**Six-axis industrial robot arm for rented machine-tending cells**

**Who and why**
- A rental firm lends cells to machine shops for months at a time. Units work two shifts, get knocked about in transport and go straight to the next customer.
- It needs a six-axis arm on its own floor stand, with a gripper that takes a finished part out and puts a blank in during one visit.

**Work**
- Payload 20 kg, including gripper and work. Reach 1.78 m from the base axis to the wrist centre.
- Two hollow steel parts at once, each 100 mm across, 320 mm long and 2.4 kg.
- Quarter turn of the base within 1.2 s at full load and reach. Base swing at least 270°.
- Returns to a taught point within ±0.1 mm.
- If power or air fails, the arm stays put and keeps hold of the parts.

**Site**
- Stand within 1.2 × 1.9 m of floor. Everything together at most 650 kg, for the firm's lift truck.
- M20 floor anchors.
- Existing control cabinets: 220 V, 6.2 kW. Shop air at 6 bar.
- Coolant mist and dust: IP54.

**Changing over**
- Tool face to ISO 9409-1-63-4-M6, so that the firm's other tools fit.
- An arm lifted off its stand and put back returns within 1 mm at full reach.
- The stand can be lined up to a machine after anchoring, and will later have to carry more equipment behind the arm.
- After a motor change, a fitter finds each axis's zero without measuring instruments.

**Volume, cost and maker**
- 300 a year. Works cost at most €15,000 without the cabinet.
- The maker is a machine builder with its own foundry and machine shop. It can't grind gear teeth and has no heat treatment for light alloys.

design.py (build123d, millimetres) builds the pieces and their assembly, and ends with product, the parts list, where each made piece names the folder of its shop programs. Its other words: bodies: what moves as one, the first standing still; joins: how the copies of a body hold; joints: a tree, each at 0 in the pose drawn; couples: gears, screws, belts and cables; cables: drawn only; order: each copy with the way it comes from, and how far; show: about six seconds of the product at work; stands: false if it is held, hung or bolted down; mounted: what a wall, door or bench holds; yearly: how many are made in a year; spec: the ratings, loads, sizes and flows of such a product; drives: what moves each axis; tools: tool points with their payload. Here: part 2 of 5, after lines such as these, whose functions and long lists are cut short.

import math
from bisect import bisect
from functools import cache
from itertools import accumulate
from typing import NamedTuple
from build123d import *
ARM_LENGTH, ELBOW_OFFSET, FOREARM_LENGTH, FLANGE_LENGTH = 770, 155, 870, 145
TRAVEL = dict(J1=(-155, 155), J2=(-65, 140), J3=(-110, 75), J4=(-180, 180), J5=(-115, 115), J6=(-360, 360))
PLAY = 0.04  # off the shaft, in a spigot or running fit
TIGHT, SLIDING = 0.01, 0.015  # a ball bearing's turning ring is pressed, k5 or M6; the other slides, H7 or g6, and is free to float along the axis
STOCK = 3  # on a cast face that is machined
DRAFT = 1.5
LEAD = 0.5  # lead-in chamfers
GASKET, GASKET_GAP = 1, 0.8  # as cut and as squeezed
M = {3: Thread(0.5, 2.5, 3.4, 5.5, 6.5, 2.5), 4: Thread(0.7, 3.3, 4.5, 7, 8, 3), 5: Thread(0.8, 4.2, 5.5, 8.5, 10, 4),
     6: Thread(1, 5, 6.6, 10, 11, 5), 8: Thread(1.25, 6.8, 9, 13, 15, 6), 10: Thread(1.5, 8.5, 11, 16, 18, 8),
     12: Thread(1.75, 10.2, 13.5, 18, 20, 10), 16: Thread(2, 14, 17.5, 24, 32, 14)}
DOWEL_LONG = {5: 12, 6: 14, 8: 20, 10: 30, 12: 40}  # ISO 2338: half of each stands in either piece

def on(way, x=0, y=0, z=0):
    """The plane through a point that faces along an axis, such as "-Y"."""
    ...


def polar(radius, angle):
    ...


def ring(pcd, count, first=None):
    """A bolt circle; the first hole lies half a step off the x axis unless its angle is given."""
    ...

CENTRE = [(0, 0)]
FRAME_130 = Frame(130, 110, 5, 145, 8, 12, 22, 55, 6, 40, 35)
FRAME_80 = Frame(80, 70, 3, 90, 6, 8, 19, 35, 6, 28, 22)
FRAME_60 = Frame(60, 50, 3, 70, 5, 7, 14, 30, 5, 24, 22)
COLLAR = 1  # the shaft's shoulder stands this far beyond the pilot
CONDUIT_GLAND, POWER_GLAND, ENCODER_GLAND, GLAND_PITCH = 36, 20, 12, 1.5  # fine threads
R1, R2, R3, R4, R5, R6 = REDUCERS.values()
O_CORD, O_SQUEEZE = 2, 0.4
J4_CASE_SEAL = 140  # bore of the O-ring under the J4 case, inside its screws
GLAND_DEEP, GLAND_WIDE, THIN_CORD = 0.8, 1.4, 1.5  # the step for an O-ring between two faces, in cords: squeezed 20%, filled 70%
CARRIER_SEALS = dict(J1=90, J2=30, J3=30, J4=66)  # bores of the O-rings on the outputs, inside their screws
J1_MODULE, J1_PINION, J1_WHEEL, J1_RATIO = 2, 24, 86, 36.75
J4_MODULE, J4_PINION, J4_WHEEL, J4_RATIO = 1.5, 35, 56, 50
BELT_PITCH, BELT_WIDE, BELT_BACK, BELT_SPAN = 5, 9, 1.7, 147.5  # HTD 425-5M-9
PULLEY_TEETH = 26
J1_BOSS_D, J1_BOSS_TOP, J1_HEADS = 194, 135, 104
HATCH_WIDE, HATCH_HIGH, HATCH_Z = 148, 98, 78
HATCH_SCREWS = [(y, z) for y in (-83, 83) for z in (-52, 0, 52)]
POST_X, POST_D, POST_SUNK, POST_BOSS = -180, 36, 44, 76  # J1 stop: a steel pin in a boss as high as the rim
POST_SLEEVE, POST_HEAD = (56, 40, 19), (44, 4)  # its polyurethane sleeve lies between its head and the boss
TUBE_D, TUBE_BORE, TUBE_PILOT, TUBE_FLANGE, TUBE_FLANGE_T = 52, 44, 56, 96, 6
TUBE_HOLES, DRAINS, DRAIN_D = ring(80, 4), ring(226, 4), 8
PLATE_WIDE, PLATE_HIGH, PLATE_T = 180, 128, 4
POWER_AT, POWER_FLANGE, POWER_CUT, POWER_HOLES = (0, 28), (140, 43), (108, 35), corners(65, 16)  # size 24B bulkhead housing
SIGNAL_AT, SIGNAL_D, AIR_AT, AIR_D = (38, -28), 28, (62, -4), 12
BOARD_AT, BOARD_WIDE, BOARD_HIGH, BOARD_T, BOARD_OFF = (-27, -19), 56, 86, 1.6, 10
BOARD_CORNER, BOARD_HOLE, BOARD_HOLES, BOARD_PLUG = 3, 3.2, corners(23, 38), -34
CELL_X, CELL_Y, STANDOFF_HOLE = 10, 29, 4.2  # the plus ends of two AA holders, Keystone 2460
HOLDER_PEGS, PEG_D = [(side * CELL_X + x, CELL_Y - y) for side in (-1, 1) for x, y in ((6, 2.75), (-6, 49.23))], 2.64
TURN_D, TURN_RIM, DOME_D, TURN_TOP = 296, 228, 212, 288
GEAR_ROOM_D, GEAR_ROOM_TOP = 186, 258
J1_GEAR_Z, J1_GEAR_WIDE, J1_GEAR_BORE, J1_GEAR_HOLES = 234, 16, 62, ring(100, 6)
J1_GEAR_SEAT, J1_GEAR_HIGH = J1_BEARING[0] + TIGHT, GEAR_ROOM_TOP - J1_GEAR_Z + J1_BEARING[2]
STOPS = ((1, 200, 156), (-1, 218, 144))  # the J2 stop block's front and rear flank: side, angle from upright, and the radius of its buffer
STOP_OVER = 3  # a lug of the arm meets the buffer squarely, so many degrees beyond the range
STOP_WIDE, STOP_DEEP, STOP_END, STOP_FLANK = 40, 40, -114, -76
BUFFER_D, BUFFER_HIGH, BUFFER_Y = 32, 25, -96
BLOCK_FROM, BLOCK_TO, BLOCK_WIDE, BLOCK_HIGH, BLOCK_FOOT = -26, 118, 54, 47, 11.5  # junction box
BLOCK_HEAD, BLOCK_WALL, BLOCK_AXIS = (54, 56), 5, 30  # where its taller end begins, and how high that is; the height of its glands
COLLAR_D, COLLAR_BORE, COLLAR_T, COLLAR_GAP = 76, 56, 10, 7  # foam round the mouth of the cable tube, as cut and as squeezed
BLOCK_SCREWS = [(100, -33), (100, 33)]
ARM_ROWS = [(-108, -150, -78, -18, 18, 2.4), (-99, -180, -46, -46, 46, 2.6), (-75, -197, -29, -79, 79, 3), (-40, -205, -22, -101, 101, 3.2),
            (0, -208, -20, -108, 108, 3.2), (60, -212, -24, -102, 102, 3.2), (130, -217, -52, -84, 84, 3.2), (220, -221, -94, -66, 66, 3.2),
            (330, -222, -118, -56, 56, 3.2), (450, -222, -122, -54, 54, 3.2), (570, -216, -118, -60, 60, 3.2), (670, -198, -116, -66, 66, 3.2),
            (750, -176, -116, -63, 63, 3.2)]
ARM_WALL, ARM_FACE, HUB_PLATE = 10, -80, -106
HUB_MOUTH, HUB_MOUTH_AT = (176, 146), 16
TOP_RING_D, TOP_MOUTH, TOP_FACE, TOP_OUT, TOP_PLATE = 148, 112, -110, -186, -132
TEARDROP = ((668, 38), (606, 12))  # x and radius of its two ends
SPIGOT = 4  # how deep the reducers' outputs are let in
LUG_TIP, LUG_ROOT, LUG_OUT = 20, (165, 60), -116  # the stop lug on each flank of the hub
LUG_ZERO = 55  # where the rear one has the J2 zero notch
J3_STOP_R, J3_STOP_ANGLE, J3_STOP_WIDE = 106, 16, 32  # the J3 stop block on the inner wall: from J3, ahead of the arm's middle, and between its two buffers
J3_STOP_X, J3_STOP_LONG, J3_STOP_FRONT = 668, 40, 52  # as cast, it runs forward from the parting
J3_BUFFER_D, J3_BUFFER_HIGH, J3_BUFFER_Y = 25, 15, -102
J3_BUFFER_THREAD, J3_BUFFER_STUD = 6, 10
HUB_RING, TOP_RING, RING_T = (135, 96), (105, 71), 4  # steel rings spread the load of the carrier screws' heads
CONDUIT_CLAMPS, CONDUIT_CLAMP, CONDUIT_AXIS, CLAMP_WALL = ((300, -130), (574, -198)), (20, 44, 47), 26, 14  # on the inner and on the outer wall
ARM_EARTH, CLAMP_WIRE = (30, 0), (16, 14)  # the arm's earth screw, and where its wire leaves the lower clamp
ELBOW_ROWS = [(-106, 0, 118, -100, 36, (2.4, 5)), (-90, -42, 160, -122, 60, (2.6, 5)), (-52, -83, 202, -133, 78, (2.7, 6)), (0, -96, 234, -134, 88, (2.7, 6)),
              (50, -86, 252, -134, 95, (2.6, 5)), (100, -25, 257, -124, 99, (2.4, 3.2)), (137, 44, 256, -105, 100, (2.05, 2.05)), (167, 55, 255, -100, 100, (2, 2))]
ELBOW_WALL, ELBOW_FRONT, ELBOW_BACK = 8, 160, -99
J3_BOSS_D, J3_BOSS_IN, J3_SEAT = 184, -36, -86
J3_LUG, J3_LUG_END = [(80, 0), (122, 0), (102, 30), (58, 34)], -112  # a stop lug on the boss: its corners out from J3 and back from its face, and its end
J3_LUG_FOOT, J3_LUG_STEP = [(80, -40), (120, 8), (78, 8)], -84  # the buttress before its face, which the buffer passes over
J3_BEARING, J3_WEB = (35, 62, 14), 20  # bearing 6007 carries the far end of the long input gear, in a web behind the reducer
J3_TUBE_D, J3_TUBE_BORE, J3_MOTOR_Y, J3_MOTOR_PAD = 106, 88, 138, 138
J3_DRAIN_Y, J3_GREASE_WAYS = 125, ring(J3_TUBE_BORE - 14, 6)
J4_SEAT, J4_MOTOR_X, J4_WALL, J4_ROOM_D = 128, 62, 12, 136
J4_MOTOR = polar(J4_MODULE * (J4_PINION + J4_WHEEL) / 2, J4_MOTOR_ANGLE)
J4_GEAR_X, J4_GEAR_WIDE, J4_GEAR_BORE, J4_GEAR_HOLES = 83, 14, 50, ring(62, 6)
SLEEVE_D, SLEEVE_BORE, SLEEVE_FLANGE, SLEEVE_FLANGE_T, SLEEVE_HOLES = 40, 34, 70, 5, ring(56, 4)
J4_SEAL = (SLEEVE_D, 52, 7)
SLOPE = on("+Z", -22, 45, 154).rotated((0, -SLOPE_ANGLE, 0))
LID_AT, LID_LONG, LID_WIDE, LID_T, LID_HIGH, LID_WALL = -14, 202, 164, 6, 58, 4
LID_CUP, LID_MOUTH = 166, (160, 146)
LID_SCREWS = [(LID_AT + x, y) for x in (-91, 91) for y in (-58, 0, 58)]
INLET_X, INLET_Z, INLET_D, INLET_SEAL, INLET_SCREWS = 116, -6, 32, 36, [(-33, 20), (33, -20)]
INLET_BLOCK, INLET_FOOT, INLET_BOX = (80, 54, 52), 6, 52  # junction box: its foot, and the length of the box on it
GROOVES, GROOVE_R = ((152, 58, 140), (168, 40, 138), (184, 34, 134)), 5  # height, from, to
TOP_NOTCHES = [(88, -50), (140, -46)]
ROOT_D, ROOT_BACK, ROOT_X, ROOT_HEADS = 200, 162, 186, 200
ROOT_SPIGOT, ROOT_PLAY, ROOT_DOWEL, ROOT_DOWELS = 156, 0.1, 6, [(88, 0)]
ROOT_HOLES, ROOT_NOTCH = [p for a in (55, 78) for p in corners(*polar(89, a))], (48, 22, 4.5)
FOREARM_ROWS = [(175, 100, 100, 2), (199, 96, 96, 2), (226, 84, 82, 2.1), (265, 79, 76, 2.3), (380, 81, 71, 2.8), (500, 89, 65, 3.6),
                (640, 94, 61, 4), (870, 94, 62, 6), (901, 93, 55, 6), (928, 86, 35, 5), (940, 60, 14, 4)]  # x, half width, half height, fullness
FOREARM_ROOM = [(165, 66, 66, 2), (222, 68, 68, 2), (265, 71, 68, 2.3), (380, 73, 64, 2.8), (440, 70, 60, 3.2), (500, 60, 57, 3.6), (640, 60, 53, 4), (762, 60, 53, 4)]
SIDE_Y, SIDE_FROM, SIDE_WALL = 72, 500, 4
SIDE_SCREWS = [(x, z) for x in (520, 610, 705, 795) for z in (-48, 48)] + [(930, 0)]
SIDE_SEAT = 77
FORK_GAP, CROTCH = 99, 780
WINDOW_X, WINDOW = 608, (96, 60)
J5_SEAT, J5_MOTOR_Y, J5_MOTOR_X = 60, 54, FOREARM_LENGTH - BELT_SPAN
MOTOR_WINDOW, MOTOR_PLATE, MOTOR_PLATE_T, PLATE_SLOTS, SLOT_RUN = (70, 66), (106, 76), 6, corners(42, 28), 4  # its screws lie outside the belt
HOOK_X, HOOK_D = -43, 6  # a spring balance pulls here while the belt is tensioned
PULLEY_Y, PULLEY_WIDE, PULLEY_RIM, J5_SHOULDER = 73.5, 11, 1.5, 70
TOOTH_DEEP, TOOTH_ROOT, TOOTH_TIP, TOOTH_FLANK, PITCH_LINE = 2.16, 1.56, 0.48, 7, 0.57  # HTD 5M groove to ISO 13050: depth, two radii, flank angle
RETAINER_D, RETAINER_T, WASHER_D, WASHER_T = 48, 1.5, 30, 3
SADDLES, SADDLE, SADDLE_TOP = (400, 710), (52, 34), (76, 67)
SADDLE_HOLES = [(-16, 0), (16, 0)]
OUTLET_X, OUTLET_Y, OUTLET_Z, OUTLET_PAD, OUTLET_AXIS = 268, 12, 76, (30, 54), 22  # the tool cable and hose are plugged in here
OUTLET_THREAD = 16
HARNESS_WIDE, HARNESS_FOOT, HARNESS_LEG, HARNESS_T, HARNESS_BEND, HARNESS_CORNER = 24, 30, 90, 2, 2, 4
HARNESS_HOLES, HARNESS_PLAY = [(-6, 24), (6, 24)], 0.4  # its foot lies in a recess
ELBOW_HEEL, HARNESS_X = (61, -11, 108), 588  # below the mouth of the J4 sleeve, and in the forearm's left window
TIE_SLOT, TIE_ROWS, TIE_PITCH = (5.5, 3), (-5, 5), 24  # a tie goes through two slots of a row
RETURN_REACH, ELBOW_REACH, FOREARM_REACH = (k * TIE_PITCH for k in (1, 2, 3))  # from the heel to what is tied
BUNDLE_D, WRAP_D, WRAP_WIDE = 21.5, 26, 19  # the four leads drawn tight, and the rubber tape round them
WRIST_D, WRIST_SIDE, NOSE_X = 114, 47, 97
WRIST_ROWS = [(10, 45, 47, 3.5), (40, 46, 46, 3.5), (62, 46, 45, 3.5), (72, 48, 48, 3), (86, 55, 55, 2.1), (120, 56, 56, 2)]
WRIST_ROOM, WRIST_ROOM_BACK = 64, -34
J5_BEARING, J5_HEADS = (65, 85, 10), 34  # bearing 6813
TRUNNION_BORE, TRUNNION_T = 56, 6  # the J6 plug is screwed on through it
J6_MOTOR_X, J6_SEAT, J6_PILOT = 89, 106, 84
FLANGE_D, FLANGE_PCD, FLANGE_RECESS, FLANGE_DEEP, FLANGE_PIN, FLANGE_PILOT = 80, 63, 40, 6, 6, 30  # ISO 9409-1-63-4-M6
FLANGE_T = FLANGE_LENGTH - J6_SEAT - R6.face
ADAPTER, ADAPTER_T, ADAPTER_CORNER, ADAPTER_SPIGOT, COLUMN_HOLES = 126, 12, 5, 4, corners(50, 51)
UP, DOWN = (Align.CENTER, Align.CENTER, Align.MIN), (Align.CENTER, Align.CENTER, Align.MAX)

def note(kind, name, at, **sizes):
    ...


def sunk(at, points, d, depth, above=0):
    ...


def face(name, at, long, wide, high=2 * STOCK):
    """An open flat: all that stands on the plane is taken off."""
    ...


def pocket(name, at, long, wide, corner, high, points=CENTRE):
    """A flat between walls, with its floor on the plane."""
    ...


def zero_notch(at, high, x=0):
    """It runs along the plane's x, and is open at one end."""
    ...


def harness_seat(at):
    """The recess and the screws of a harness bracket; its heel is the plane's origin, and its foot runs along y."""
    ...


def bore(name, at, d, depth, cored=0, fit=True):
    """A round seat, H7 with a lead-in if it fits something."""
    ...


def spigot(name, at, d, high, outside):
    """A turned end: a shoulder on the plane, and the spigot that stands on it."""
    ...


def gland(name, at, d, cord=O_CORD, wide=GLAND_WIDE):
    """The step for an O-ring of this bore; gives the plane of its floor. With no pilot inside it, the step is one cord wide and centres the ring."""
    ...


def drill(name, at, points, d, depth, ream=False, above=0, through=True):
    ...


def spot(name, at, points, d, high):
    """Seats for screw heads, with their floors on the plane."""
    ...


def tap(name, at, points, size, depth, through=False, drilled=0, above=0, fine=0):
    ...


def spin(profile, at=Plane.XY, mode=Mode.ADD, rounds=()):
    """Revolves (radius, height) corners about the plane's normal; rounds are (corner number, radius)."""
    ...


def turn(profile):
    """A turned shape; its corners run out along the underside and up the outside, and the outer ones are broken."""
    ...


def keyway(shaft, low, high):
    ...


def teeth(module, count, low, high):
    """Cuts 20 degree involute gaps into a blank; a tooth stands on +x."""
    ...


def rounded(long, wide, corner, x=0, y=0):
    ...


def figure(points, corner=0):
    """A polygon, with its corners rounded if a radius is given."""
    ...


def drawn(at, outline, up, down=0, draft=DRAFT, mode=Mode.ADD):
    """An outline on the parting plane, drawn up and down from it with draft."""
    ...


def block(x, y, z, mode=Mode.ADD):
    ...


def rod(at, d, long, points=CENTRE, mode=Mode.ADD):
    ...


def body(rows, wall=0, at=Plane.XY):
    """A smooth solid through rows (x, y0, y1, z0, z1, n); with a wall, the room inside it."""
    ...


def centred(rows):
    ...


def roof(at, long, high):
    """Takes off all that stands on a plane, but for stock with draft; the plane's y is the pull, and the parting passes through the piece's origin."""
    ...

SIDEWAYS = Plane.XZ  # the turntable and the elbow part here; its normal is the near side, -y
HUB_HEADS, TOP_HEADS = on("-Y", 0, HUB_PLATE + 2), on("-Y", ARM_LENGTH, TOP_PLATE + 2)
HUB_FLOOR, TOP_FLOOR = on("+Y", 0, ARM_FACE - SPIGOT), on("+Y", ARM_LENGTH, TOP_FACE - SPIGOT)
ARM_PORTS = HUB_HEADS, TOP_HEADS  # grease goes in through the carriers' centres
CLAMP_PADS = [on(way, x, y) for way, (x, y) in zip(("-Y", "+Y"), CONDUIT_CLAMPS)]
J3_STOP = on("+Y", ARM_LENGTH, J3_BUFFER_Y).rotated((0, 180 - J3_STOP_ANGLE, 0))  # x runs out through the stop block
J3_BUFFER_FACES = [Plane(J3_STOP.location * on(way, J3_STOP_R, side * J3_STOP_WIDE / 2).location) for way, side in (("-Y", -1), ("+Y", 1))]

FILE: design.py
@cache
def lower_arm_form():
    r, flank, outline = TOP_RING_D / 2, STOP_WIDE / 2 + BUFFER_HIGH, []
    for (side, angle, buffer), end in zip(STOPS, TRAVEL["J2"][::-1]):
        tip = buffer + BUFFER_D / 2
        lug = [Vector(u, side * v).rotate(Axis.Z, end + side * STOP_OVER - angle) for u, v in ((80, flank), (tip, flank), (tip - 5, flank + LUG_TIP))]
        outline += [*((p.X, p.Y) for p in lug), (LUG_ROOT[0], -side * LUG_ROOT[1])][::side]
    with BuildPart() as lugs:
        extrude(SIDEWAYS.offset(-ARM_FACE - 10) * figure(outline, 4), 50, dir=(0, -1, 0))
        extrude(Plane.YZ * figure([(LUG_OUT, 0), (LUG_OUT + 4, -150), (0, -150), (0, 150), (LUG_OUT + 4, 150)]), 200, dir=(1, 0, 0), mode=Mode.INTERSECT)
    with BuildPart() as form:
        add([body(ARM_ROWS), lugs.part])
        extrude(Plane.YZ.offset(-150) * figure([(ARM_FACE + 5.5, 0), (ARM_FACE + 1.5, -150), (20, -150), (20, 150), (ARM_FACE + 1.5, 150)]), 450, dir=(1, 0, 0), mode=Mode.SUBTRACT)
        spin([(0, TOP_OUT - 2), (r - 2, TOP_OUT), (r, TOP_FACE + 2), (0, TOP_FACE + 4)], on("+Y", ARM_LENGTH), rounds=[(1, 4)])
        drawn(Plane.XY, rounded(J3_STOP_LONG, J3_BUFFER_D + 20, 2, J3_STOP_X, J3_BUFFER_Y - 10), 0, J3_STOP_FRONT)
    return form.part


@cache
def lower_arm_core():
    (big_x, big_r), (small_x, small_r) = TEARDROP
    with BuildPart() as core:
        add(body([(-92, *ARM_ROWS[1][1:3], -56, 56, 2.6), *ARM_ROWS[2:-1], (705, -188, -116, -62, 62, 3.2)], ARM_WALL))
        block((-120, 300), (ARM_FACE - 14, 0), (-120, 120), Mode.SUBTRACT)
        spin([(0, HUB_PLATE), (78, HUB_PLATE), (88, ARM_FACE - 13), (0, ARM_FACE - 13)], on("+Y"), Mode.SUBTRACT)
        rod(on("+Y", ARM_LENGTH, -230), TOP_RING_D - 6, 130, mode=Mode.SUBTRACT)
        for pad in CLAMP_PADS:
            drawn(pad, rounded(CONDUIT_CLAMP[0] + 4, CONDUIT_CLAMP[1] + 4, 4), 0, CLAMP_WALL + 4, draft=-10, mode=Mode.SUBTRACT)
        with BuildSketch(on("-Y", HUB_MOUTH_AT, -150)):
            Ellipse(HUB_MOUTH[0] / 2, HUB_MOUTH[1] / 2)
        extrude(amount=110)
        with BuildSketch(on("-Y", 0, -160)):
            with Locations((big_x - 8, 0)):
                Circle(big_r)
            with Locations((small_x, 0)):
                Circle(small_r)
            make_hull()
        extrude(amount=100)
    with BuildPart() as top:
        spin([(0, -262), (TOP_MOUTH / 2, -260), (TOP_MOUTH / 2, TOP_PLATE), (0, TOP_PLATE)], on("+Y", ARM_LENGTH), rounds=[(2, 4)])
    return core.part, top.part


@cache
def make_lower_arm():
    hub, top = on("+Y", 0, ARM_FACE), on("+Y", ARM_LENGTH, TOP_FACE)
    with BuildPart() as arm:
        add(lower_arm_form())
        add(lower_arm_core(), mode=Mode.SUBTRACT)
        face("shoulder face", on("+Y", 50, ARM_FACE), 340, 300)
        bore("J2 carrier spigot", hub, R2.output[0], SPIGOT)
        gland("J2 carrier O-ring", HUB_FLOOR, CARRIER_SEALS["J2"], wide=1)
        drill("J2 carrier screws", hub, R2.out_holes, M[R2.out_screw].clear, ARM_FACE - HUB_PLATE + 1)
        drill("J2 dowel", hub, [(x, -y) for x, y in R2.dowel_holes], R2.dowel, ARM_FACE - HUB_PLATE + 1, ream=True)
        zero_notch(hub.offset(-10).rotated((0, -LUG_ZERO, 0)), 10, 170)
        bore("elbow face", top.offset(2 * STOCK), TOP_RING_D + 10, 2 * STOCK, fit=False)
        bore("J3 carrier spigot", top, R3.output[0], SPIGOT)
        gland("J3 carrier O-ring", TOP_FLOOR, CARRIER_SEALS["J3"], wide=1)
        drill("J3 carrier screws", top, R3.out_holes, M[R3.out_screw].clear, TOP_FACE - TOP_PLATE + 1)
        drill("J3 dowel", top, [(x, -y) for x, y in R3.dowel_holes], R3.dowel, TOP_FACE - TOP_PLATE + 1, ream=True)
        zero_notch(top.offset(-10).rotated((0, -90, 0)), 10, TOP_RING_D / 2 + 4)
        foot = J3_STOP.offset(-(J3_BUFFER_D + 1) / 2)
        pocket("J3 buffer seats", foot, J3_STOP_LONG + 30, 24, 10, J3_BUFFER_D + 1, [(J3_STOP_R, side * (J3_STOP_WIDE / 2 + 12)) for side in (-1, 1)])
        pocket("sides of the J3 stop", foot, 18, J3_STOP_WIDE + 20, 8, J3_BUFFER_D + 1, [(J3_STOP_R + side * (J3_BUFFER_D / 2 + 9), 0) for side in (-1, 1)])
        for flank in J3_BUFFER_FACES:
            tap("J3 buffer", flank, CENTRE, J3_BUFFER_THREAD, J3_STOP_WIDE / 2)
        bore("J2 ring seat", HUB_HEADS.offset(STOCK), HUB_RING[0] + 1, STOCK, fit=False)
        bore("J3 ring seat", TOP_HEADS.offset(STOCK), TOP_RING[0] + 1, STOCK, fit=False)
        tap("earth screw", HUB_HEADS, [ARM_EARTH], 6, 11)
        for pad in CLAMP_PADS:
            seat = pad.offset(-CLAMP_WALL).rotated((180, 0, 0))
            spot("conduit clamp screw seat", seat, CENTRE, M[8].sink, 8)
            drill("conduit clamp screw", seat, CENTRE, M[6].clear, CLAMP_WALL)
        for port in ARM_PORTS:
            tap("grease ports", port, CENTRE, 8, 10, drilled=ARM_FACE - HUB_PLATE)
    return arm.part


J3_CASE_FACE, J3_MOTOR_FACE = on("-Y", 0, J3_SEAT), on("+Y", 0, J3_MOTOR_Y)
J4_CASE_FACE = on("+X", J4_SEAT, 0, ELBOW_OFFSET)
J4_MOTOR_FACE = on("-X", J4_MOTOR_X, J4_MOTOR[0], ELBOW_OFFSET + J4_MOTOR[1])
J4_SEAL_FACE = on("+X", J4_MOTOR_X + J4_WALL - 2, 0, ELBOW_OFFSET)
INLET_FACE = on("+X", INLET_X, 0, INLET_Z)
NOTCH_FACE, J3_DRAIN = on("+Z", 0, 0, ELBOW_OFFSET + 83), on("-Z", 0, J3_DRAIN_Y, -J3_MOTOR_PAD / 2)
J4_DRAIN = on("-Z", 126, -44, 46).rotated((-35, -30, 0)).offset(-2)  # from a spot face it slants up to the lowest place in the gear room
J3_WEB_FACE = J3_CASE_FACE.offset(R3.body[1] - 2)
ELBOW_HARNESS_FACE = Plane(ELBOW_HEEL, x_dir=(0, 0, 1), z_dir=(-1, 0, 0))


@cache
def elbow_form():
    skin = body(ELBOW_ROWS, at=SIDEWAYS)
    with BuildPart() as form:
        add(skin)
        for at in (SLOPE, Plane((ELBOW_BACK, 0, 0), (0, 0, 1), (-1, 0, 0)), Plane((ELBOW_FRONT, 0, ELBOW_OFFSET), (0, 0, -1), (1, 0, 0))):
            roof(at, 500, 120)
        spin([(0, J3_SEAT - STOCK), (J3_BOSS_D / 2 - 1, J3_SEAT - STOCK), (J3_BOSS_D / 2 + 1, -1), (0, -1)], on("+Y"))
        drawn(SIDEWAYS, rounded(J3_MOTOR_PAD + 8, J3_MOTOR_PAD + 8, 18), 0, J3_MOTOR_Y + STOCK)
        drawn(SIDEWAYS, rounded(70, INLET_BLOCK[1] + 8, 8, INLET_X - 35 + STOCK + 1, INLET_Z), INLET_BLOCK[0] / 2 + 4, INLET_BLOCK[0] / 2 + 4)
        for side, end in zip((1, -1), TRAVEL["J3"]):
            for outline, y in ((J3_LUG, J3_LUG_END), (J3_LUG_FOOT, J3_LUG_STEP)):
                at = on("+Y", 0, y).rotated((0, 90 - J3_STOP_ANGLE - end + side * STOP_OVER, 0))
                drawn(at, figure([(out, side * (J3_STOP_WIDE / 2 + J3_BUFFER_HIGH + back)) for out, back in outline], 4), -y, draft=-1.2)
        for z, x0, x1 in GROOVES:
            hits = [skin.find_intersection_points(Axis((x, -150, z), (0, 1, 0)))[0][0] for x in (x0, (x0 + x1) / 2, x1)]
            path = Edge.make_three_point_arc(*(p - Vector(0, out, 0) for p, out in zip(hits, (GROOVE_R + 1, GROOVE_R - 2.5, GROOVE_R - 1.5))))
            sweep(Face(Wire.make_circle(GROOVE_R, Plane(path @ 0, z_dir=path % 0))), path, mode=Mode.SUBTRACT)
    return form.part


@cache
def elbow_cores():
    wall = J4_MOTOR_X + J4_WALL
    with BuildPart() as room:
        add(body(ELBOW_ROWS[1:6], ELBOW_WALL, at=SIDEWAYS))
        with Locations(SLOPE.offset(-14)):
            Box(500, 400, 150, align=UP, mode=Mode.SUBTRACT)
        block((J4_MOTOR_X - STOCK, 150), (-150, 150), (ELBOW_OFFSET - 96, 300), Mode.SUBTRACT)
        block((-150, 150), (J3_MOTOR_Y - 28, 200), (-150, J3_MOTOR_PAD / 2 + 4), Mode.SUBTRACT)
        spin([(0, -120), (J3_BOSS_D / 2 + 10, -120), (J3_BOSS_D / 2 + 10, J3_SEAT + 10), (J3_BOSS_D / 2 - 4, J3_BOSS_IN), (J3_TUBE_D / 2, J3_BOSS_IN + 8), (J3_TUBE_D / 2, 96), (66, 112), (0, 112)],
             on("+Y"), Mode.SUBTRACT)
        extrude(SLOPE.offset(-40) * rounded(*LID_MOUTH, 12, LID_AT), 85)
        extrude(on("+X", -40, J4_MOTOR[0], ELBOW_OFFSET + J4_MOTOR[1]) * rounded(FRAME_80.side + 8, FRAME_80.side + 8, 6), 40 + J4_MOTOR_X - STOCK - 2)
    with BuildPart() as gear_room:
        seat = R4.flange[0] / 2 - STOCK
        spin([(0, wall), (J4_ROOM_D / 2, wall), (J4_ROOM_D / 2, J4_SEAT + STOCK), (seat, J4_SEAT + STOCK), (seat, 215), (0, 218)], on("+X", 0, 0, ELBOW_OFFSET), rounds=[(1, 5)])
        rod(on("+X", wall - 2, J4_MOTOR[0], ELBOW_OFFSET + J4_MOTOR[1]), 64, 35)
    with BuildPart() as shaft_way:
        seat, floor, r = R3.body[0] / 2 - STOCK, J3_SEAT + 2 - R3.body[1] - STOCK, J3_TUBE_BORE / 2
        eye, web = J3_BEARING[1] / 2 - STOCK, floor + STOCK + J3_WEB
        spin([(0, -135), (seat - 2, -135), (seat, J3_SEAT), (seat, floor), (eye, floor), (eye, web), (r, web), (r, J3_MOTOR_Y), (r - 1, J3_MOTOR_Y + 35), (0, J3_MOTOR_Y + 35)], on("+Y"))
    return room.part, gear_room.part, shaft_way.part


@cache
def make_elbow_housing():
    front, wall = on("+X", ELBOW_FRONT, 0, ELBOW_OFFSET), J4_SEAL_FACE
    with BuildPart() as elbow:
        add(elbow_form())
        add(elbow_cores(), mode=Mode.SUBTRACT)
        bore("J3 case seat", J3_CASE_FACE.offset(J3_SEAT - J3_LUG_END + 1), J3_BOSS_D + 3, J3_SEAT - J3_LUG_END + 1, R3.body[0] - 8, fit=False)
        bore("J3 case spigot", J3_CASE_FACE, R3.body[0], 2 - R3.body[1], J3_TUBE_BORE)
        bore("J3 input bearing", J3_WEB_FACE, J3_BEARING[1], J3_BEARING[2] + 1, J3_BEARING[1] - 2 * STOCK)
        bore("way through the web", J3_WEB_FACE.offset(-J3_BEARING[2] - 1), J3_BEARING[1] - 2, J3_WEB - J3_BEARING[2], fit=False)
        drill("grease ways past the bearing", J3_WEB_FACE, J3_GREASE_WAYS, M[5].clear, J3_WEB)
        tap("J3 case screws", J3_CASE_FACE, R3.case_holes, R3.case_screw, 16)
        face("J3 motor face", J3_MOTOR_FACE, J3_MOTOR_PAD + 10, J3_MOTOR_PAD + 10, STOCK + 1)
        bore("J3 motor pilot", gland("J3 motor O-ring", J3_MOTOR_FACE, FRAME_130.pilot), FRAME_130.pilot, 5)
        tap("J3 motor screws", J3_MOTOR_FACE, FRAME_130.holes, FRAME_130.screw, 16)
        face("front", front, ROOT_D + 20, ROOT_D + 20)
        bore("J4 case seat", front, R4.flange[0], ELBOW_FRONT - J4_SEAT, J4_ROOM_D)
        gland("J4 case O-ring", J4_CASE_FACE, J4_CASE_SEAL, wide=1)
        tap("J4 case screws", J4_CASE_FACE, R4.case_holes, R4.case_screw, 13)
        bore("face round the seal", wall.offset(2), J4_SEAL[1] + 6, 2, fit=False)
        bore("sleeve seal", wall, J4_SEAL[1], J4_SEAL[2])
        bore("sleeve way", wall.offset(-J4_SEAL[2]), SLEEVE_D + 4, J4_WALL, fit=False)
        pocket("junction pad", INLET_FACE, INLET_BLOCK[0] + 20, INLET_BLOCK[1] + 12, 10, 20)
        bore("cable inlet", gland("junction box O-ring", INLET_FACE, INLET_SEAL, wide=1), INLET_D, 44, fit=False)
        tap("junction box screws", INLET_FACE, INLET_SCREWS, 5, 12)
        face("cover face", SLOPE, 300, 320)
        tap("cover screws", SLOPE, LID_SCREWS, 5, 9)
        pocket("J4 motor pad", J4_MOTOR_FACE, FRAME_80.side + 2, FRAME_80.side + 2, 6, STOCK + 3)
        bore("J4 motor pilot", gland("J4 motor O-ring", J4_MOTOR_FACE, FRAME_80.pilot, THIN_CORD), FRAME_80.pilot, J4_WALL - 1)
        tap("J4 motor screws", J4_MOTOR_FACE, FRAME_80.holes, FRAME_80.screw, 11, drilled=14)
        harness_seat(ELBOW_HARNESS_FACE)
        spot("notches on top", NOTCH_FACE, TOP_NOTCHES, 18, 18)
        tap("J4 grease port", NOTCH_FACE, TOP_NOTCHES[:1], 8, 12, drilled=44)
        tap("J3 grease drain", J3_DRAIN, CENTRE, 8, 10, drilled=28, above=6)
        spot("J4 drain seat", J4_DRAIN, CENTRE, M[8].head, 12)
        tap("J4 grease drain", J4_DRAIN, CENTRE, 8, 10, drilled=64)
        zero_notch(J3_CASE_FACE.offset(-8), 9, -J3_BOSS_D / 2 - 3)
        zero_notch(front.offset(-8), 9, ROOT_D / 2 + 3)
    return elbow.part


J5_CASE_FACE, TRUNNION_FACE = on("+Y", FOREARM_LENGTH, J5_SEAT), on("-Y", FOREARM_LENGTH, -J5_SEAT)
J5_MOTOR_FACE = on("+Y", J5_MOTOR_X, J5_MOTOR_Y)
OUTLET_FACE, OUTLETS = on("+Z", OUTLET_X, 0, OUTLET_Z), [(0, -OUTLET_Y), (0, OUTLET_Y)]
FOREARM_HARNESS_FACE = Plane((HARNESS_X, FOREARM_REACH - HARNESS_T, WRAP_D / 2), x_dir=(-1, 0, 0), z_dir=(0, 1, 0))


def wedge(x0, x1, y, side):
    """All that lies beside the forearm beyond y, with draft from the parting."""
    outline = [(side * (y + 2), 0), (side * y, 80), (side * 130, 80), (side * 130, -80), (side * y, -80)]
    extrude(Plane.YZ.offset(x0) * figure(outline), x1 - x0, dir=(1, 0, 0), mode=Mode.SUBTRACT)


@cache
def forearm_skin():
    return body(centred(FOREARM_ROWS))


@cache
def forearm_form():
    with BuildPart() as form:
        add(forearm_skin())
        roof(Plane((ROOT_X - SPIGOT + 0.5, 0, 0), (0, -1, 0), (-1, 0, 0)), 220, 20)
        for side in (1, -1):
            wedge(SIDE_FROM + 2, 960, SIDE_Y + 1.5, side)
        drawn(Plane.XY, rounded(220, FORK_GAP, 14, CROTCH + 110), 80, 80, draft=-DRAFT, mode=Mode.SUBTRACT)
        for x, top in zip(SADDLES, SADDLE_TOP):
            drawn(Plane.XY.offset(top - 20), rounded(SADDLE[0] + 6, SADDLE[1] + 6, 10, x), 20 + STOCK, draft=8)
        drawn(Plane.XY.offset(OUTLET_Z - 12), rounded(OUTLET_PAD[0] + 4, OUTLET_PAD[1] + 4, 10, OUTLET_X), 12 + STOCK, draft=8)
    return form.part

@cache
def forearm_core():
    with BuildPart() as core:
        add(body(centred(FOREARM_ROOM)))
        extrude(on("+Y", J5_MOTOR_X + 20, J5_MOTOR_Y - 14) * rounded(MOTOR_PLATE[0] + 54, 130, 5), 40, mode=Mode.SUBTRACT)
        spin([(0, 110), (64, 112), (64, 170), (0, 170)], on("+X"))
        for x, (long, high) in ((WINDOW_X, WINDOW), (J5_MOTOR_X, MOTOR_WINDOW)):
            extrude(on("+Y", x) * rounded(long, high, 8), 110, both=True)
    return core.part


@cache
def make_forearm():
    root = on("-X", ROOT_X)
    with BuildPart() as arm:
        add(forearm_form())
        add(forearm_core(), mode=Mode.SUBTRACT)
        spigot("root", root, ROOT_SPIGOT - ROOT_PLAY, SPIGOT - 0.5, ROOT_D + 4)
        for way, side, seat in (("+Y", 1, J5_CASE_FACE), ("-Y", -1, TRUNNION_FACE)):
            flat = on(way, 0, side * SIDE_Y)
            pocket("cover face", on(way, SIDE_FROM + 230, side * SIDE_Y), 460, 150, 10, 5)
            pocket("step behind the cover", on(way, SIDE_FROM + 12, side * SIDE_Y), 24, 150, 10, 20)
            tap("cover screws", flat, SIDE_SCREWS, 4, 9)
            bore("flange recess", seat.offset(SIDE_Y - J5_SEAT), R5.flange[0] + 1, SIDE_Y - J5_SEAT, fit=False)
            bore("J5 bore", seat, R5.body[0], J5_SEAT - FORK_GAP / 2 + 1)
            tap("flange screws", seat, R5.case_holes, R5.case_screw, J5_SEAT - FORK_GAP / 2, through=True)
        pocket("motor plate seat", J5_MOTOR_FACE, MOTOR_PLATE[0] + 2 * SLOT_RUN, MOTOR_PLATE[1] + 4, 6, SIDE_Y - J5_MOTOR_Y)
        tap("motor plate screws", J5_MOTOR_FACE, PLATE_SLOTS, 5, 10)
        harness_seat(FOREARM_HARNESS_FACE)
        for way, side in (("+Z", 1), ("-Z", -1)):
            for y, z in ROOT_HOLES[::4]:
                pocket("root screw notches", on(way, ROOT_HEADS + ROOT_NOTCH[0] / 2, 0, side * (z - 8)), *ROOT_NOTCH, 26, [(0, -y), (0, y)])
        for x, top in zip(SADDLES, SADDLE_TOP):
            face("cable saddle", on("+Z", x, 0, top), SADDLE[0] + 8, SADDLE[1] + 8, STOCK + 1)
            tap("cable clamp screws", on("+Z", x, 0, top), SADDLE_HOLES, 4, 8)
        pocket("outlet pad", OUTLET_FACE, OUTLET_PAD[0] + 6, OUTLET_PAD[1] + 6, 10, STOCK + 1)
        tap("tool socket and air outlet", OUTLET_FACE, OUTLETS, OUTLET_THREAD, 12, through=True, fine=GLAND_PITCH)
        zero_notch(on("+Z", FOREARM_LENGTH, 0, WRIST_D / 2).rotated((0, 0, -90)), 6, FORK_GAP / 2)
        drill("root screws", root, ROOT_HOLES, M[8].clear, ROOT_HEADS - ROOT_X)
        drill("root dowel", root, ROOT_DOWELS, ROOT_DOWEL, DOWEL_LONG[ROOT_DOWEL] / 2 + 2, ream=True, through=False)
    return arm.part


SIDE_HEADS = on("+Y", 0, SIDE_SEAT)


def behind(y):
    """Takes off all of the forearm's skin that lies short of y."""
    block((100, 1000), (-120, y), (-110, 110), Mode.SUBTRACT)


@cache
def side_cover_form():
    with BuildPart() as form:
        add(forearm_skin())
        behind(SIDE_Y - 2)
        extrude(Plane.XY * figure([(100, 60), (SIDE_FROM + 0.6, 60), (SIDE_FROM + 2.6, 110), (100, 110)]), 110, both=True, mode=Mode.SUBTRACT)
    return form.part


@cache
def side_cover_core():
    with BuildPart() as core:
        add(body(centred([*FOREARM_ROWS[4:9], (921, 89, 42, 5.4), (934, 72, 26, 4.5)]), SIDE_WALL))
        behind(SIDE_Y - 2)
        extrude(Plane.XY * figure([(100, 60), (SIDE_FROM + 8, 60), (SIDE_FROM + 6, 110), (100, 110)]), 110, both=True, mode=Mode.SUBTRACT)
        with Locations(on("+Y", 0, SIDE_Y - 4)), Locations(*SIDE_SCREWS):
            Cone(9, 8, 32, align=UP, mode=Mode.SUBTRACT)
        drawn(on("+Y", J5_MOTOR_X - 15, SIDE_Y - 2), rounded(370, 60, 12), 0, 20, draft=8)
    return core.part


@cache
def make_side_cover():
    joint = on("-Y", 0, SIDE_Y)
    with BuildPart() as cover:
        add(side_cover_form())
        add(side_cover_core(), mode=Mode.SUBTRACT)
        face("joint face", on("-Y", SIDE_FROM + 220, SIDE_Y), 460, 140, STOCK)
        drill("screws", joint, SIDE_SCREWS, M[4].clear, SIDE_SEAT - SIDE_Y)
        spot("screw notches", SIDE_HEADS, SIDE_SCREWS, 9, 14)
    return cover.part


def elbow_cup(wall):
    """The elbow cover's dome over the J4 motor, or with a wall the room inside it."""
    with BuildPart(mode=Mode.PRIVATE) as cup:
        loft([Plane.XY.offset(-2) * rounded(LID_CUP - 2.4 * wall, LID_WIDE - 4 - 2.4 * wall, 20 - wall, LID_AT),
              Plane.XY.offset(LID_HIGH - wall) * rounded(92 - 2 * wall, 102 - 2 * wall, 20 - wall, LID_AT - 8, 22)], ruled=True)
        fillet(cup.edges().group_by(Axis.Z)[-1], 12 - wall)
    return cup.part


@cache
def elbow_cover_form():
    with BuildPart() as form:
        add(elbow_cup(0))
        drawn(Plane.XY.offset(-2), rounded(LID_LONG, LID_WIDE, 18, LID_AT), LID_T + 4, draft=3)
    return form.part


@cache
def elbow_cover_core():
    with BuildPart() as core:
        add(elbow_cup(LID_WALL))
        drawn(Plane.XY.offset(-2), rounded(LID_CUP - 30, LID_WIDE - 34, 14, LID_AT), 0, 25, draft=8)
    return core.part


@cache
def make_elbow_cover():
    with BuildPart() as cover:
        add(elbow_cover_form())
        add(elbow_cover_core(), mode=Mode.SUBTRACT)
        face("joint face", on("-Z", LID_AT), LID_LONG + 16, LID_WIDE + 16, STOCK)
        drill("screws", on("-Z"), LID_SCREWS, M[5].clear, LID_T)
        spot("screw seats", Plane.XY.offset(LID_T), LID_SCREWS, M[5].sink, STOCK)
    return cover.part


NOSE_FACE, J5_HEAD_FACE = on("+X", NOSE_X), on("-Y", 0, J5_HEADS)


@cache
def wrist_form():
    r = WRIST_D / 2
    with BuildPart() as form:
        spin([(0, -WRIST_SIDE - 6), (r, -WRIST_SIDE - 6), (r, WRIST_SIDE + 6), (0, WRIST_SIDE + 6)], on("+Y"), rounds=[(1, 10), (2, 10)])
        for way, side in (("+Y", 1), ("-Y", -1)):
            roof(on(way, 0, side * (WRIST_SIDE - 1)), 2 * r + 4, 20)
        add(body(centred(WRIST_ROWS)))
        roof(Plane((NOSE_X - 1, 0, 0), (0, 1, 0), (1, 0, 0)), 140, 30)
    return form.part


@cache
def wrist_core():
    with BuildPart() as core:
        extrude(on("+X", WRIST_ROOM_BACK) * rounded(WRIST_ROOM, WRIST_ROOM, 8), NOSE_X + 40 - WRIST_ROOM_BACK)
        fillet(core.edges().group_by(Axis.X)[0], 3)
        spin([(0, 0), (31, 0), (31, 80), (0, 82)], on("-Y"))
    return core.part


@cache
def make_wrist_housing():
    drive, idle = on("+Y", 0, WRIST_SIDE), on("-Y", 0, -WRIST_SIDE)
    recess, floor, wall = on("+Y", 0, J5_SEAT - R5.body[2] - 1), on("+Y", 0, J5_SEAT - R5.face), J5_SEAT - R5.face - WRIST_ROOM / 2
    with BuildPart() as wrist:
        add(wrist_form())
        add(wrist_core(), mode=Mode.SUBTRACT)
        for side in (drive, idle):
            bore("side", side.offset(5), WRIST_D + 4, 5, fit=False)
        bore("room for the J5 case", drive, R5.body[0] + 4, WRIST_SIDE - recess.origin.Y, fit=False)
        bore("J5 output spigot", recess, R5.output[0], R5.face - R5.body[2] - 1)
        drill("J5 output screws", floor, R5.out_holes, M[R5.out_screw].clear, wall + 4)
        drill("J5 dowel", floor, R5.dowel_holes, R5.dowel, wall, ream=True)
        bore("support bearing", idle, J5_BEARING[1] - TIGHT, J5_BEARING[2] + 1, 62)
        bore("way for the screws", idle.offset(-J5_BEARING[2] - 1), J5_BEARING[1] - 5, 8, 62, fit=False)
        spot("J5 screw seats", J5_HEAD_FACE, R5.out_holes, M[R5.out_screw].sink, J5_HEADS - WRIST_ROOM / 2 + 5)
        zero_notch(idle.offset(-10).rotated((0, -90, 0)), 10, WRIST_D / 2 + 4)
        face("nose", NOSE_FACE, 120, 120)
        bore("J6 motor flange pilot", NOSE_FACE, J6_PILOT, NOSE_X - J6_MOTOR_X + 1, WRIST_ROOM)
        tap("J6 case screws", NOSE_FACE, R6.case_holes, R6.case_screw, 10.5)
    return wrist.part


# ================================================================ turned pieces, about z
def tip_radius(module, count):
    return module * (count + 2) / 2


@cache
def make_cable_tube():
    r, pilot, long = TUBE_D / 2, (TUBE_PILOT - PLAY) / 2, TURN_TOP - 2 - J1_HEADS
    with BuildPart() as tube:
        turn([(TUBE_BORE / 2, -TUBE_FLANGE_T), (TUBE_FLANGE / 2, -TUBE_FLANGE_T), (TUBE_FLANGE / 2, 0), (pilot, 0), (pilot, 24), (r, 24),
              (r, long - 6), (r - 2, long), (TUBE_BORE / 2, long)])  # the taper opens the seal's lip
        drill("screws", on("-Z", z=-TUBE_FLANGE_T), TUBE_HOLES, M[5].clear, TUBE_FLANGE_T)
    return tube.part


@cache
def make_stop_post():
    r, neck, high, head = (POST_D + PLAY) / 2, POST_SLEEVE[1] / 2, POST_SLEEVE[2], POST_HEAD[0] / 2
    with BuildPart() as post:
        turn([(0, -POST_SUNK), (r, -POST_SUNK), (r, 0), (neck, 0), (neck, high), (head, high), (head, high + POST_HEAD[1]), (0, high + POST_HEAD[1])])
    return post.part


@cache
def make_centre_gear():
    tip, hole, seat, shoulder = tip_radius(J1_MODULE, J1_WHEEL), J1_GEAR_BORE / 2, J1_GEAR_SEAT / 2, GEAR_ROOM_TOP - J1_GEAR_Z
    with BuildPart() as gear:
        turn([(hole, 0), (tip, 0), (tip, J1_GEAR_WIDE), (seat + 3, J1_GEAR_WIDE), (seat + 3, shoulder), (seat, shoulder), (seat, J1_GEAR_HIGH), (hole, J1_GEAR_HIGH)])
        drill("screws", on("+Z", z=J1_GEAR_WIDE), J1_GEAR_HOLES, M[5].clear, J1_GEAR_WIDE)
        teeth(J1_MODULE, J1_WHEEL, 0, J1_GEAR_WIDE)
    return gear.part


def pinion(frame, module, count, wide):
    """A pinion in its motor's coordinates: it abuts the shaft's shoulder and stands proud of its end."""
    hole, hub, tip, low, high = frame.shaft / 2, frame.shaft / 2 + 7, tip_radius(module, count), frame.pilot_high + COLLAR, frame.shaft_long + 0.5
    with BuildPart() as gear:
        turn([(hole, low), (hub, low), (hub, high - wide), (tip, high - wide), (tip, high), (hole, high)])
        keyway(frame.shaft, low, high)
        teeth(module, count, high - wide, high)
    return gear.part


@cache
def make_j1_pinion():
    return pinion(FRAME_130, J1_MODULE, J1_PINION, J1_GEAR_WIDE + 3)


@cache
def make_j4_pinion():
    return pinion(FRAME_80, J4_MODULE, J4_PINION, J4_GEAR_WIDE + 1.5)


@cache
def make_j4_gear():
    hole, tip = J4_GEAR_BORE / 2, tip_radius(J4_MODULE, J4_WHEEL)
    with BuildPart() as gear:
        turn([(hole, 0), (tip, 0), (tip, J4_GEAR_WIDE), (hole, J4_GEAR_WIDE)])
        drill("screws", on("+Z", z=J4_GEAR_WIDE), J4_GEAR_HOLES, M[4].clear, J4_GEAR_WIDE)
        teeth(J4_MODULE, J4_WHEEL, 0, J4_GEAR_WIDE)
    return gear.part


ROOT_T = ROOT_X - ROOT_BACK


@cache
def make_output_flange():
    recess, seat, hole, top = R4.output[0] / 2, ROOT_SPIGOT / 2, SLEEVE_D / 2 + 1, ROOT_T - SPIGOT
    deep, inner, outer = GLAND_DEEP * O_CORD, hole + GLAND_WIDE * O_CORD, CARRIER_SEALS["J4"] / 2 + O_CORD
    with BuildPart() as flange:
        turn([(hole, SPIGOT + deep), (outer, SPIGOT + deep), (outer, SPIGOT), (recess, SPIGOT), (recess, 0), (ROOT_D / 2, 0), (ROOT_D / 2, ROOT_T), (seat, ROOT_T), (seat, top),
              (inner, top), (inner, top - deep), (hole, top - deep)])
        drill("J4 output screws", on("+Z", z=top), R4.out_holes, M[R4.out_screw].clear, top - SPIGOT)
        drill("J4 dowel", on("+Z", z=top), R4.dowel_holes, R4.dowel, top - SPIGOT, ream=True)
        drill("forearm dowel", on("+Z", z=ROOT_T), ROOT_DOWELS, ROOT_DOWEL, DOWEL_LONG[ROOT_DOWEL] / 2 + 2, ream=True, through=False)
        zero_notch(Plane.XY.offset(ROOT_T - 12), 12, ROOT_D / 2 + 3)
        tap("forearm screws", on("+Z", z=ROOT_T), ROOT_HOLES, 8, ROOT_T, through=True)
        tap("sleeve screws", on("+Z", z=top), SLEEVE_HOLES, 4, 9)
    return flange.part


@cache
def make_cable_sleeve():
    r, pilot, hole, long = SLEEVE_D / 2, SLEEVE_D / 2 + 1 - PLAY / 2, SLEEVE_BORE / 2, ROOT_X - SPIGOT - J4_MOTOR_X + 3
    with BuildPart() as sleeve:
        turn([(hole, -long), (r - 1.5, -long), (r, 4.5 - long),  # the taper opens the seal's lip
              (r, -12), (pilot, -12), (pilot, 0), (SLEEVE_FLANGE / 2, 0), (SLEEVE_FLANGE / 2, SLEEVE_FLANGE_T), (hole, SLEEVE_FLANGE_T)])
        drill("screws", on("+Z", z=SLEEVE_FLANGE_T), SLEEVE_HOLES, M[4].clear, SLEEVE_FLANGE_T)
    return sleeve.part


@cache
def make_trunnion():
    hole, seat, pilot, rim = TRUNNION_BORE / 2, (J5_BEARING[0] - SLIDING) / 2, (R5.body[0] - PLAY) / 2, R5.flange[0] / 2
    shoulder, end = WRIST_SIDE - J5_SEAT, WRIST_SIDE - J5_SEAT - J5_BEARING[2] - 1  # the shoulder stays 1 off the bearing
    with BuildPart() as trunnion:
        turn([(hole, end), (seat, end), (seat, shoulder), (seat + 2, shoulder), (seat + 2, -8), (pilot, -8), (pilot, 0),
              (rim, 0), (rim, TRUNNION_T), (hole, TRUNNION_T)])
        drill("screws", on("+Z", z=TRUNNION_T), R5.case_holes, M[R5.case_screw].clear, TRUNNION_T)
    return trunnion.part


@cache
def make_j6_motor_flange():
    back, front, pilot, motor, recess, rim = J6_MOTOR_X - NOSE_X, J6_SEAT - NOSE_X, (J6_PILOT - PLAY) / 2, FRAME_60.pilot / 2, R6.body[0] / 2, R6.flange[0] / 2
    deep, wide = GLAND_DEEP * THIN_CORD, GLAND_WIDE * THIN_CORD  # a step for an O-ring at each mouth
    with BuildPart() as flange:
        turn([(15, back + 4), (motor, back + 4), (motor, back + deep), (motor + wide, back + deep), (motor + wide, back), (pilot, back), (pilot, 0), (rim, 0), (rim, front),
              (recess + wide, front), (recess + wide, front - deep), (recess, front - deep), (recess, front - 3.5), (15, front - 3.5)])
        drill("J6 case screws", on("-Z"), R6.case_holes, M[R6.case_screw].clear, front)
        tap("motor screws", on("-Z", z=back), FRAME_60.holes, FRAME_60.screw, 8.5)
        zero_notch(on("-Z", z=6), 6, rim + 5)
    return flange.part


FLANGE_HOLES, FLANGE_HEADS = ring(FLANGE_PCD, 4), FLANGE_T - 4.5


@cache
def make_tool_flange():
    pilot, recess, top = (FLANGE_PILOT - PLAY) / 2, FLANGE_RECESS / 2, on("+Z", z=FLANGE_T)
    with BuildPart() as flange:
        turn([(0, -3), (pilot, -3), (pilot, 0), (FLANGE_D / 2, 0), (FLANGE_D / 2, FLANGE_T), (recess, FLANGE_T), (recess, FLANGE_T - FLANGE_DEEP), (0, FLANGE_T - FLANGE_DEEP)])
        spot("screw heads", on("+Z", z=FLANGE_HEADS), R6.out_holes, M[4].sink, FLANGE_T - FLANGE_HEADS)
        drill("J6 output screws", on("+Z", z=FLANGE_HEADS), R6.out_holes, M[4].clear, FLANGE_HEADS)
        tap("tool screws", top, FLANGE_HOLES, 6, FLANGE_T, through=True)
        drill("dowel", top, [(FLANGE_PCD / 2, 0)], FLANGE_PIN, FLANGE_T, ream=True)
        drill("J6 dowel", top, R6.dowel_holes, R6.dowel, FLANGE_T, ream=True)
        zero_notch(top.offset(-5).rotated((0, 0, 90)), 5, FLANGE_D / 2 + 5)
    return flange.part


PULLEY_R = PULLEY_TEETH * BELT_PITCH / math.pi / 2 - PITCH_LINE


def pulley_outline():
    """A groove lies on +x: a round root, flanks that open outward, and rounded tips."""
    centre = PULLEY_R - TOOTH_DEEP + TOOTH_ROOT
    foot = Vector(centre, 0) + polar(TOOTH_ROOT, 90 + TOOTH_FLANK)
    mouth = foot + polar(TOOTH_DEEP, TOOTH_FLANK)
    with BuildSketch() as groove:
        with BuildLine():
            ThreePointArc(foot, (centre - TOOTH_ROOT, 0), (foot.X, -foot.Y))
            Polyline(foot, mouth, (mouth.X, -mouth.Y), (foot.X, -foot.Y))
        make_face()
    with BuildSketch() as outline:
        Circle(PULLEY_R)
        with PolarLocations(0, PULLEY_TEETH):
            add(groove.sketch, mode=Mode.SUBTRACT)
        fillet([v for v in outline.vertices() if math.hypot(v.X, v.Y) > PULLEY_R - 0.01], TOOTH_TIP)
    return outline.sketch


def pulley(shoulder):
    """An HTD 5M pulley with one rim; its retainer is the other."""
    r, hole, low, outline = PULLEY_R, FRAME_60.shaft / 2, shoulder - PULLEY_Y, pulley_outline()
    with BuildPart() as wheel:
        turn([(hole, low), (13, low), (13, -PULLEY_RIM), (r + 3, -PULLEY_RIM), (r + 3, 0), (r, 0), (r, PULLEY_WIDE), (hole, PULLEY_WIDE)])
        note("grooves", "tooth grooves", Plane.XY, points=ring(2 * (r - TOOTH_DEEP + TOOTH_ROOT), PULLEY_TEETH, 0), outline=outline, high=PULLEY_WIDE)
        with BuildSketch():
            Circle(r + 1)
            add(outline, mode=Mode.SUBTRACT)
        extrude(amount=PULLEY_WIDE, mode=Mode.SUBTRACT)
        keyway(FRAME_60.shaft, low, PULLEY_WIDE)
    return wheel.part


@cache
def make_motor_pulley():
    return pulley(J5_MOTOR_Y + FRAME_60.pilot_high + COLLAR)


@cache
def make_wrist_pulley():
    return pulley(J5_SHOULDER)


# ================================================================ flat pieces: the underside is z = 0
def holes(points, d):
    """Cut-outs in the sketch being drawn."""
    with Locations(*points):
        Circle(d / 2, mode=Mode.SUBTRACT)


def plate(outline, thick):
    note("blank", "outline", Plane.XY, outline=outline, thick=thick)
    extrude(outline, thick, dir=(0, 0, 1))


def break_edges(part, outline, thick):
    """Both edges of a plate that is too large for the tumbler."""
    chamfer(part.edges().filter_by(Plane.XY), LEAD)
    for at in (on("-Z"), on("+Z", z=thick)):
        note("rim", "edges", at, outline=outline)


def washer(d, hole, thick, screws=(), size=0):
    with BuildPart() as disc:
        with BuildSketch(mode=Mode.PRIVATE) as outline:
            Circle(d / 2)
            holes(CENTRE, hole)
            if screws:
                holes(screws, M[size].clear)
        plate(outline.sketch, thick)
    return disc.part


@cache
def make_pinion_washer():
    return washer(WASHER_D, M[6].clear, WASHER_T)


@cache
def make_j2_pressure_ring():
    return washer(*HUB_RING, RING_T, R2.out_holes, R2.out_screw)


@cache
def make_j3_pressure_ring():
    return washer(*TOP_RING, RING_T, R3.out_holes, R3.out_screw)


@cache
def make_pulley_retainer():
    return washer(RETAINER_D, M[5].clear, RETAINER_T)


@cache
def make_motor_plate():
    top = Plane.XY.offset(MOTOR_PLATE_T)
    with BuildPart() as part:
        with BuildSketch(mode=Mode.PRIVATE) as outline:
            RectangleRounded(*MOTOR_PLATE, 6)
            holes(CENTRE, FRAME_60.pilot + 0.3)
            holes([(HOOK_X, 0)], HOOK_D)
            with Locations(*PLATE_SLOTS):
                SlotCenterToCenter(SLOT_RUN, M[5].clear + 0.5, mode=Mode.SUBTRACT)
        plate(outline.sketch, MOTOR_PLATE_T)
        tap("motor screws", top, FRAME_60.holes, FRAME_60.screw, MOTOR_PLATE_T, through=True)
    return part.part


TIE_SLOTS = [(x, (k + 0.5) * TIE_PITCH) for x in TIE_ROWS for k in range(4)]


@cache
def make_harness_bracket():
    """An angle with its heel on the x axis: the foot lies along y, and the slotted leg stands along z."""
    t = HARNESS_T
    with BuildPart() as angle:
        with BuildSketch(Plane.YZ) as profile:
            Polygon((0, 0), (HARNESS_FOOT, 0), (HARNESS_FOOT, t), (t, t), (t, HARNESS_LEG), (0, HARNESS_LEG), align=None)
            for corner, radius in (((t, t), HARNESS_BEND), ((0, 0), HARNESS_BEND + t)):
                fillet(profile.vertices().sort_by_distance(corner)[0], radius)
        extrude(amount=HARNESS_WIDE / 2, both=True)
        fillet(angle.edges().filter_by(Axis.Z).group_by(Axis.Y)[-1] + angle.edges().filter_by(Axis.Y).group_by(Axis.Z)[-1], HARNESS_CORNER)
        sunk(Plane.XY, HARNESS_HOLES, M[4].clear, 0, t)
        with BuildSketch(Plane.XZ), Locations(*TIE_SLOTS):
            Rectangle(*TIE_SLOT)
        extrude(amount=-t, mode=Mode.SUBTRACT)
    return angle.part


@cache
def make_tube_collar():
    return washer(COLLAR_D, COLLAR_BORE, COLLAR_T)


POWER_SCREWS = [(POWER_AT[0] + x, POWER_AT[1] + y) for x, y in POWER_HOLES]
STANDOFFS = [(BOARD_AT[0] + y, BOARD_AT[1] + x) for x, y in BOARD_HOLES]


@cache
def make_connector_plate():
    with BuildPart() as part:
        with BuildSketch(mode=Mode.PRIVATE) as outline:
            RectangleRounded(PLATE_WIDE, PLATE_HIGH, 6)
            holes(HATCH_SCREWS, M[5].clear)
            holes([SIGNAL_AT], SIGNAL_D + 0.3)
            holes([AIR_AT], AIR_D + 0.3)
            with Locations(POWER_AT):
                RectangleRounded(*POWER_CUT, 2, mode=Mode.SUBTRACT)
        plate(outline.sketch, PLATE_T)
        tap("power inlet screws", Plane.XY.offset(PLATE_T), POWER_SCREWS, 4, PLATE_T, through=True)
        drill("stand-offs", Plane.XY.offset(PLATE_T), STANDOFFS, STANDOFF_HOLE, PLATE_T)
    return part.part


@cache
def make_connector_gasket():
    with BuildPart() as part:
        with BuildSketch(mode=Mode.PRIVATE) as outline:
            RectangleRounded(PLATE_WIDE, PLATE_HIGH, 6)
            RectangleRounded(HATCH_WIDE, HATCH_HIGH, 8, mode=Mode.SUBTRACT)
            holes(HATCH_SCREWS, M[5].clear)
        plate(outline.sketch, GASKET)
    return part.part


@cache
def make_elbow_gasket():
    with BuildPart() as part:
        with BuildSketch(mode=Mode.PRIVATE) as outline:
            with Locations((LID_AT, 0)):
                RectangleRounded(LID_LONG, LID_WIDE, 18)
                RectangleRounded(*LID_MOUTH, 12, mode=Mode.SUBTRACT)
            holes(LID_SCREWS, M[5].clear)
        plate(outline.sketch, GASKET)
    return part.part


@cache
def make_side_gasket():
    """Cut to the side cover's joint face."""
    joint = make_side_cover().faces().filter_by(Plane.XZ).group_by(Axis.Y)[0].sort_by(SortBy.AREA)[-1]
    with BuildPart() as part:
        plate(on("+Y", 0, SIDE_Y).to_local_coords(joint), GASKET)
    return part.part


@cache
def make_battery_board():
    with BuildPart() as board:
        with BuildSketch():
            RectangleRounded(BOARD_WIDE, BOARD_HIGH, BOARD_CORNER)
            holes(BOARD_HOLES, BOARD_HOLE)
            holes(HOLDER_PEGS, PEG_D)
        extrude(amount=BOARD_T)
    return board.part


# ================================================================ junction boxes
# The harness and the air hose pass through them uncut. Ports: the conduit's, then a power and an encoder gland for each motor that branches off.
SHOULDER_PORTS = [on("+X", BLOCK_TO, 0, BLOCK_AXIS), on("+Z", 94, 0, BLOCK_HEAD[1]), on("+Z", 70, 0, BLOCK_HEAD[1]), on("-X", BLOCK_FROM, 10, BLOCK_AXIS - 1), on("-X", BLOCK_FROM, -14, BLOCK_AXIS - 1)]
ELBOW_PORTS = [on("-X", -INLET_BOX / 2, 0, BLOCK_AXIS - 1), on("+X", INLET_BOX / 2, -10, BLOCK_AXIS), on("+X", INLET_BOX / 2, 14, BLOCK_AXIS)]
PORT_THREADS = [CONDUIT_GLAND, POWER_GLAND, ENCODER_GLAND, POWER_GLAND, ENCODER_GLAND]
PORT_WALL = 8


def ports(planes):
    """They are sintered at the thread's core, and then tapped."""
    for at, thread in zip(planes, PORT_THREADS):
        core = thread - GLAND_PITCH
        note("tap", "glands", at, points=CENTRE, size=thread, pitch=GLAND_PITCH, core=core, fine=True, depth=PORT_WALL, drilled=PORT_WALL, through=True, above=0)
        sunk(at, CENTRE, core, PORT_WALL)


@cache
def make_shoulder_junction():
    """It stands on a foot, and reaches over the cable tube, where it presses on the collar."""
    (x, y), half, wall = BLOCK_SCREWS[1], BLOCK_WIDE / 2, BLOCK_WALL
    with BuildPart() as box:
        block((BLOCK_FROM, BLOCK_TO), (-half, half), (BLOCK_FOOT, BLOCK_HIGH))
        fillet(box.edges().filter_by(Axis.X).group_by(Axis.Z)[-1], 12)
        block((BLOCK_HEAD[0], BLOCK_TO), (-half, half), (7, BLOCK_HEAD[1]))
        fillet(box.edges().filter_by(Axis.X).group_by(Axis.Z)[-1], 6)
        extrude(rounded(32, 2 * y + 14, 6, x + 2), BLOCK_FOOT)
        rod(Plane.XY.offset(BLOCK_FOOT), COLLAR_D + 2, 3)
        extrude(on("+X", BLOCK_FROM + wall, 0, (BLOCK_FOOT + BLOCK_HIGH) / 2) * rounded(2 * (half - wall), BLOCK_HIGH - BLOCK_FOOT - 6, 8), BLOCK_HEAD[0] - BLOCK_FROM, mode=Mode.SUBTRACT)
        block((BLOCK_HEAD[0] + wall, BLOCK_TO - PORT_WALL), (wall - half, half - wall), (11, BLOCK_HEAD[1] - 7), Mode.SUBTRACT)
        extrude(Plane.XY.offset(BLOCK_FOOT) * rounded(TUBE_BORE + 4, TUBE_BORE - 1, 20, 3.5), 11, mode=Mode.SUBTRACT)
        sunk(Plane.XY, BLOCK_SCREWS, M[5].clear, 0, BLOCK_FOOT)
        ports(SHOULDER_PORTS)
    return box.part


@cache
def make_elbow_junction():
    long, wide, high = INLET_BLOCK
    with BuildPart() as box:
        Box(INLET_BOX, wide, high, align=UP)
        fillet(box.edges().filter_by(Axis.X).group_by(Axis.Z)[-1], 12)
        extrude(rounded(long, wide, 6), INLET_FOOT)
        extrude(on("+X", 0, 0, (high + INLET_FOOT - 4) / 2) * rounded(wide - 8, high - INLET_FOOT - 4, 8), INLET_BOX / 2 - PORT_WALL, both=True, mode=Mode.SUBTRACT)
        sunk(Plane.XY, CENTRE, INLET_D, 0, INLET_FOOT + 1)
        sunk(Plane.XY, INLET_SCREWS, M[5].clear, 0, INLET_FOOT)
        ports(ELBOW_PORTS)
    return box.part


# ================================================================ gripper
def hollow_section(wide, high, wall, corner, long, axis="Z"):
    """A length of hollow section about its middle; wide lies along the next axis after its own."""
    note("saw", "section", Plane.XY, axis=axis, long=long, section=dict(type="box", w=wide, h=high, wall=wall, r=corner))
    at = {"X": Plane.YZ, "Y": Plane.ZX, "Z": Plane.XY}[axis]
    with BuildSketch(at) as outline:
        RectangleRounded(wide, high, corner)
        RectangleRounded(wide - 2 * wall, high - 2 * wall, corner - wall, mode=Mode.SUBTRACT)
    extrude(outline.sketch, long / 2, both=True)


ADAPTER_HEADS = ADAPTER_T - 6.5
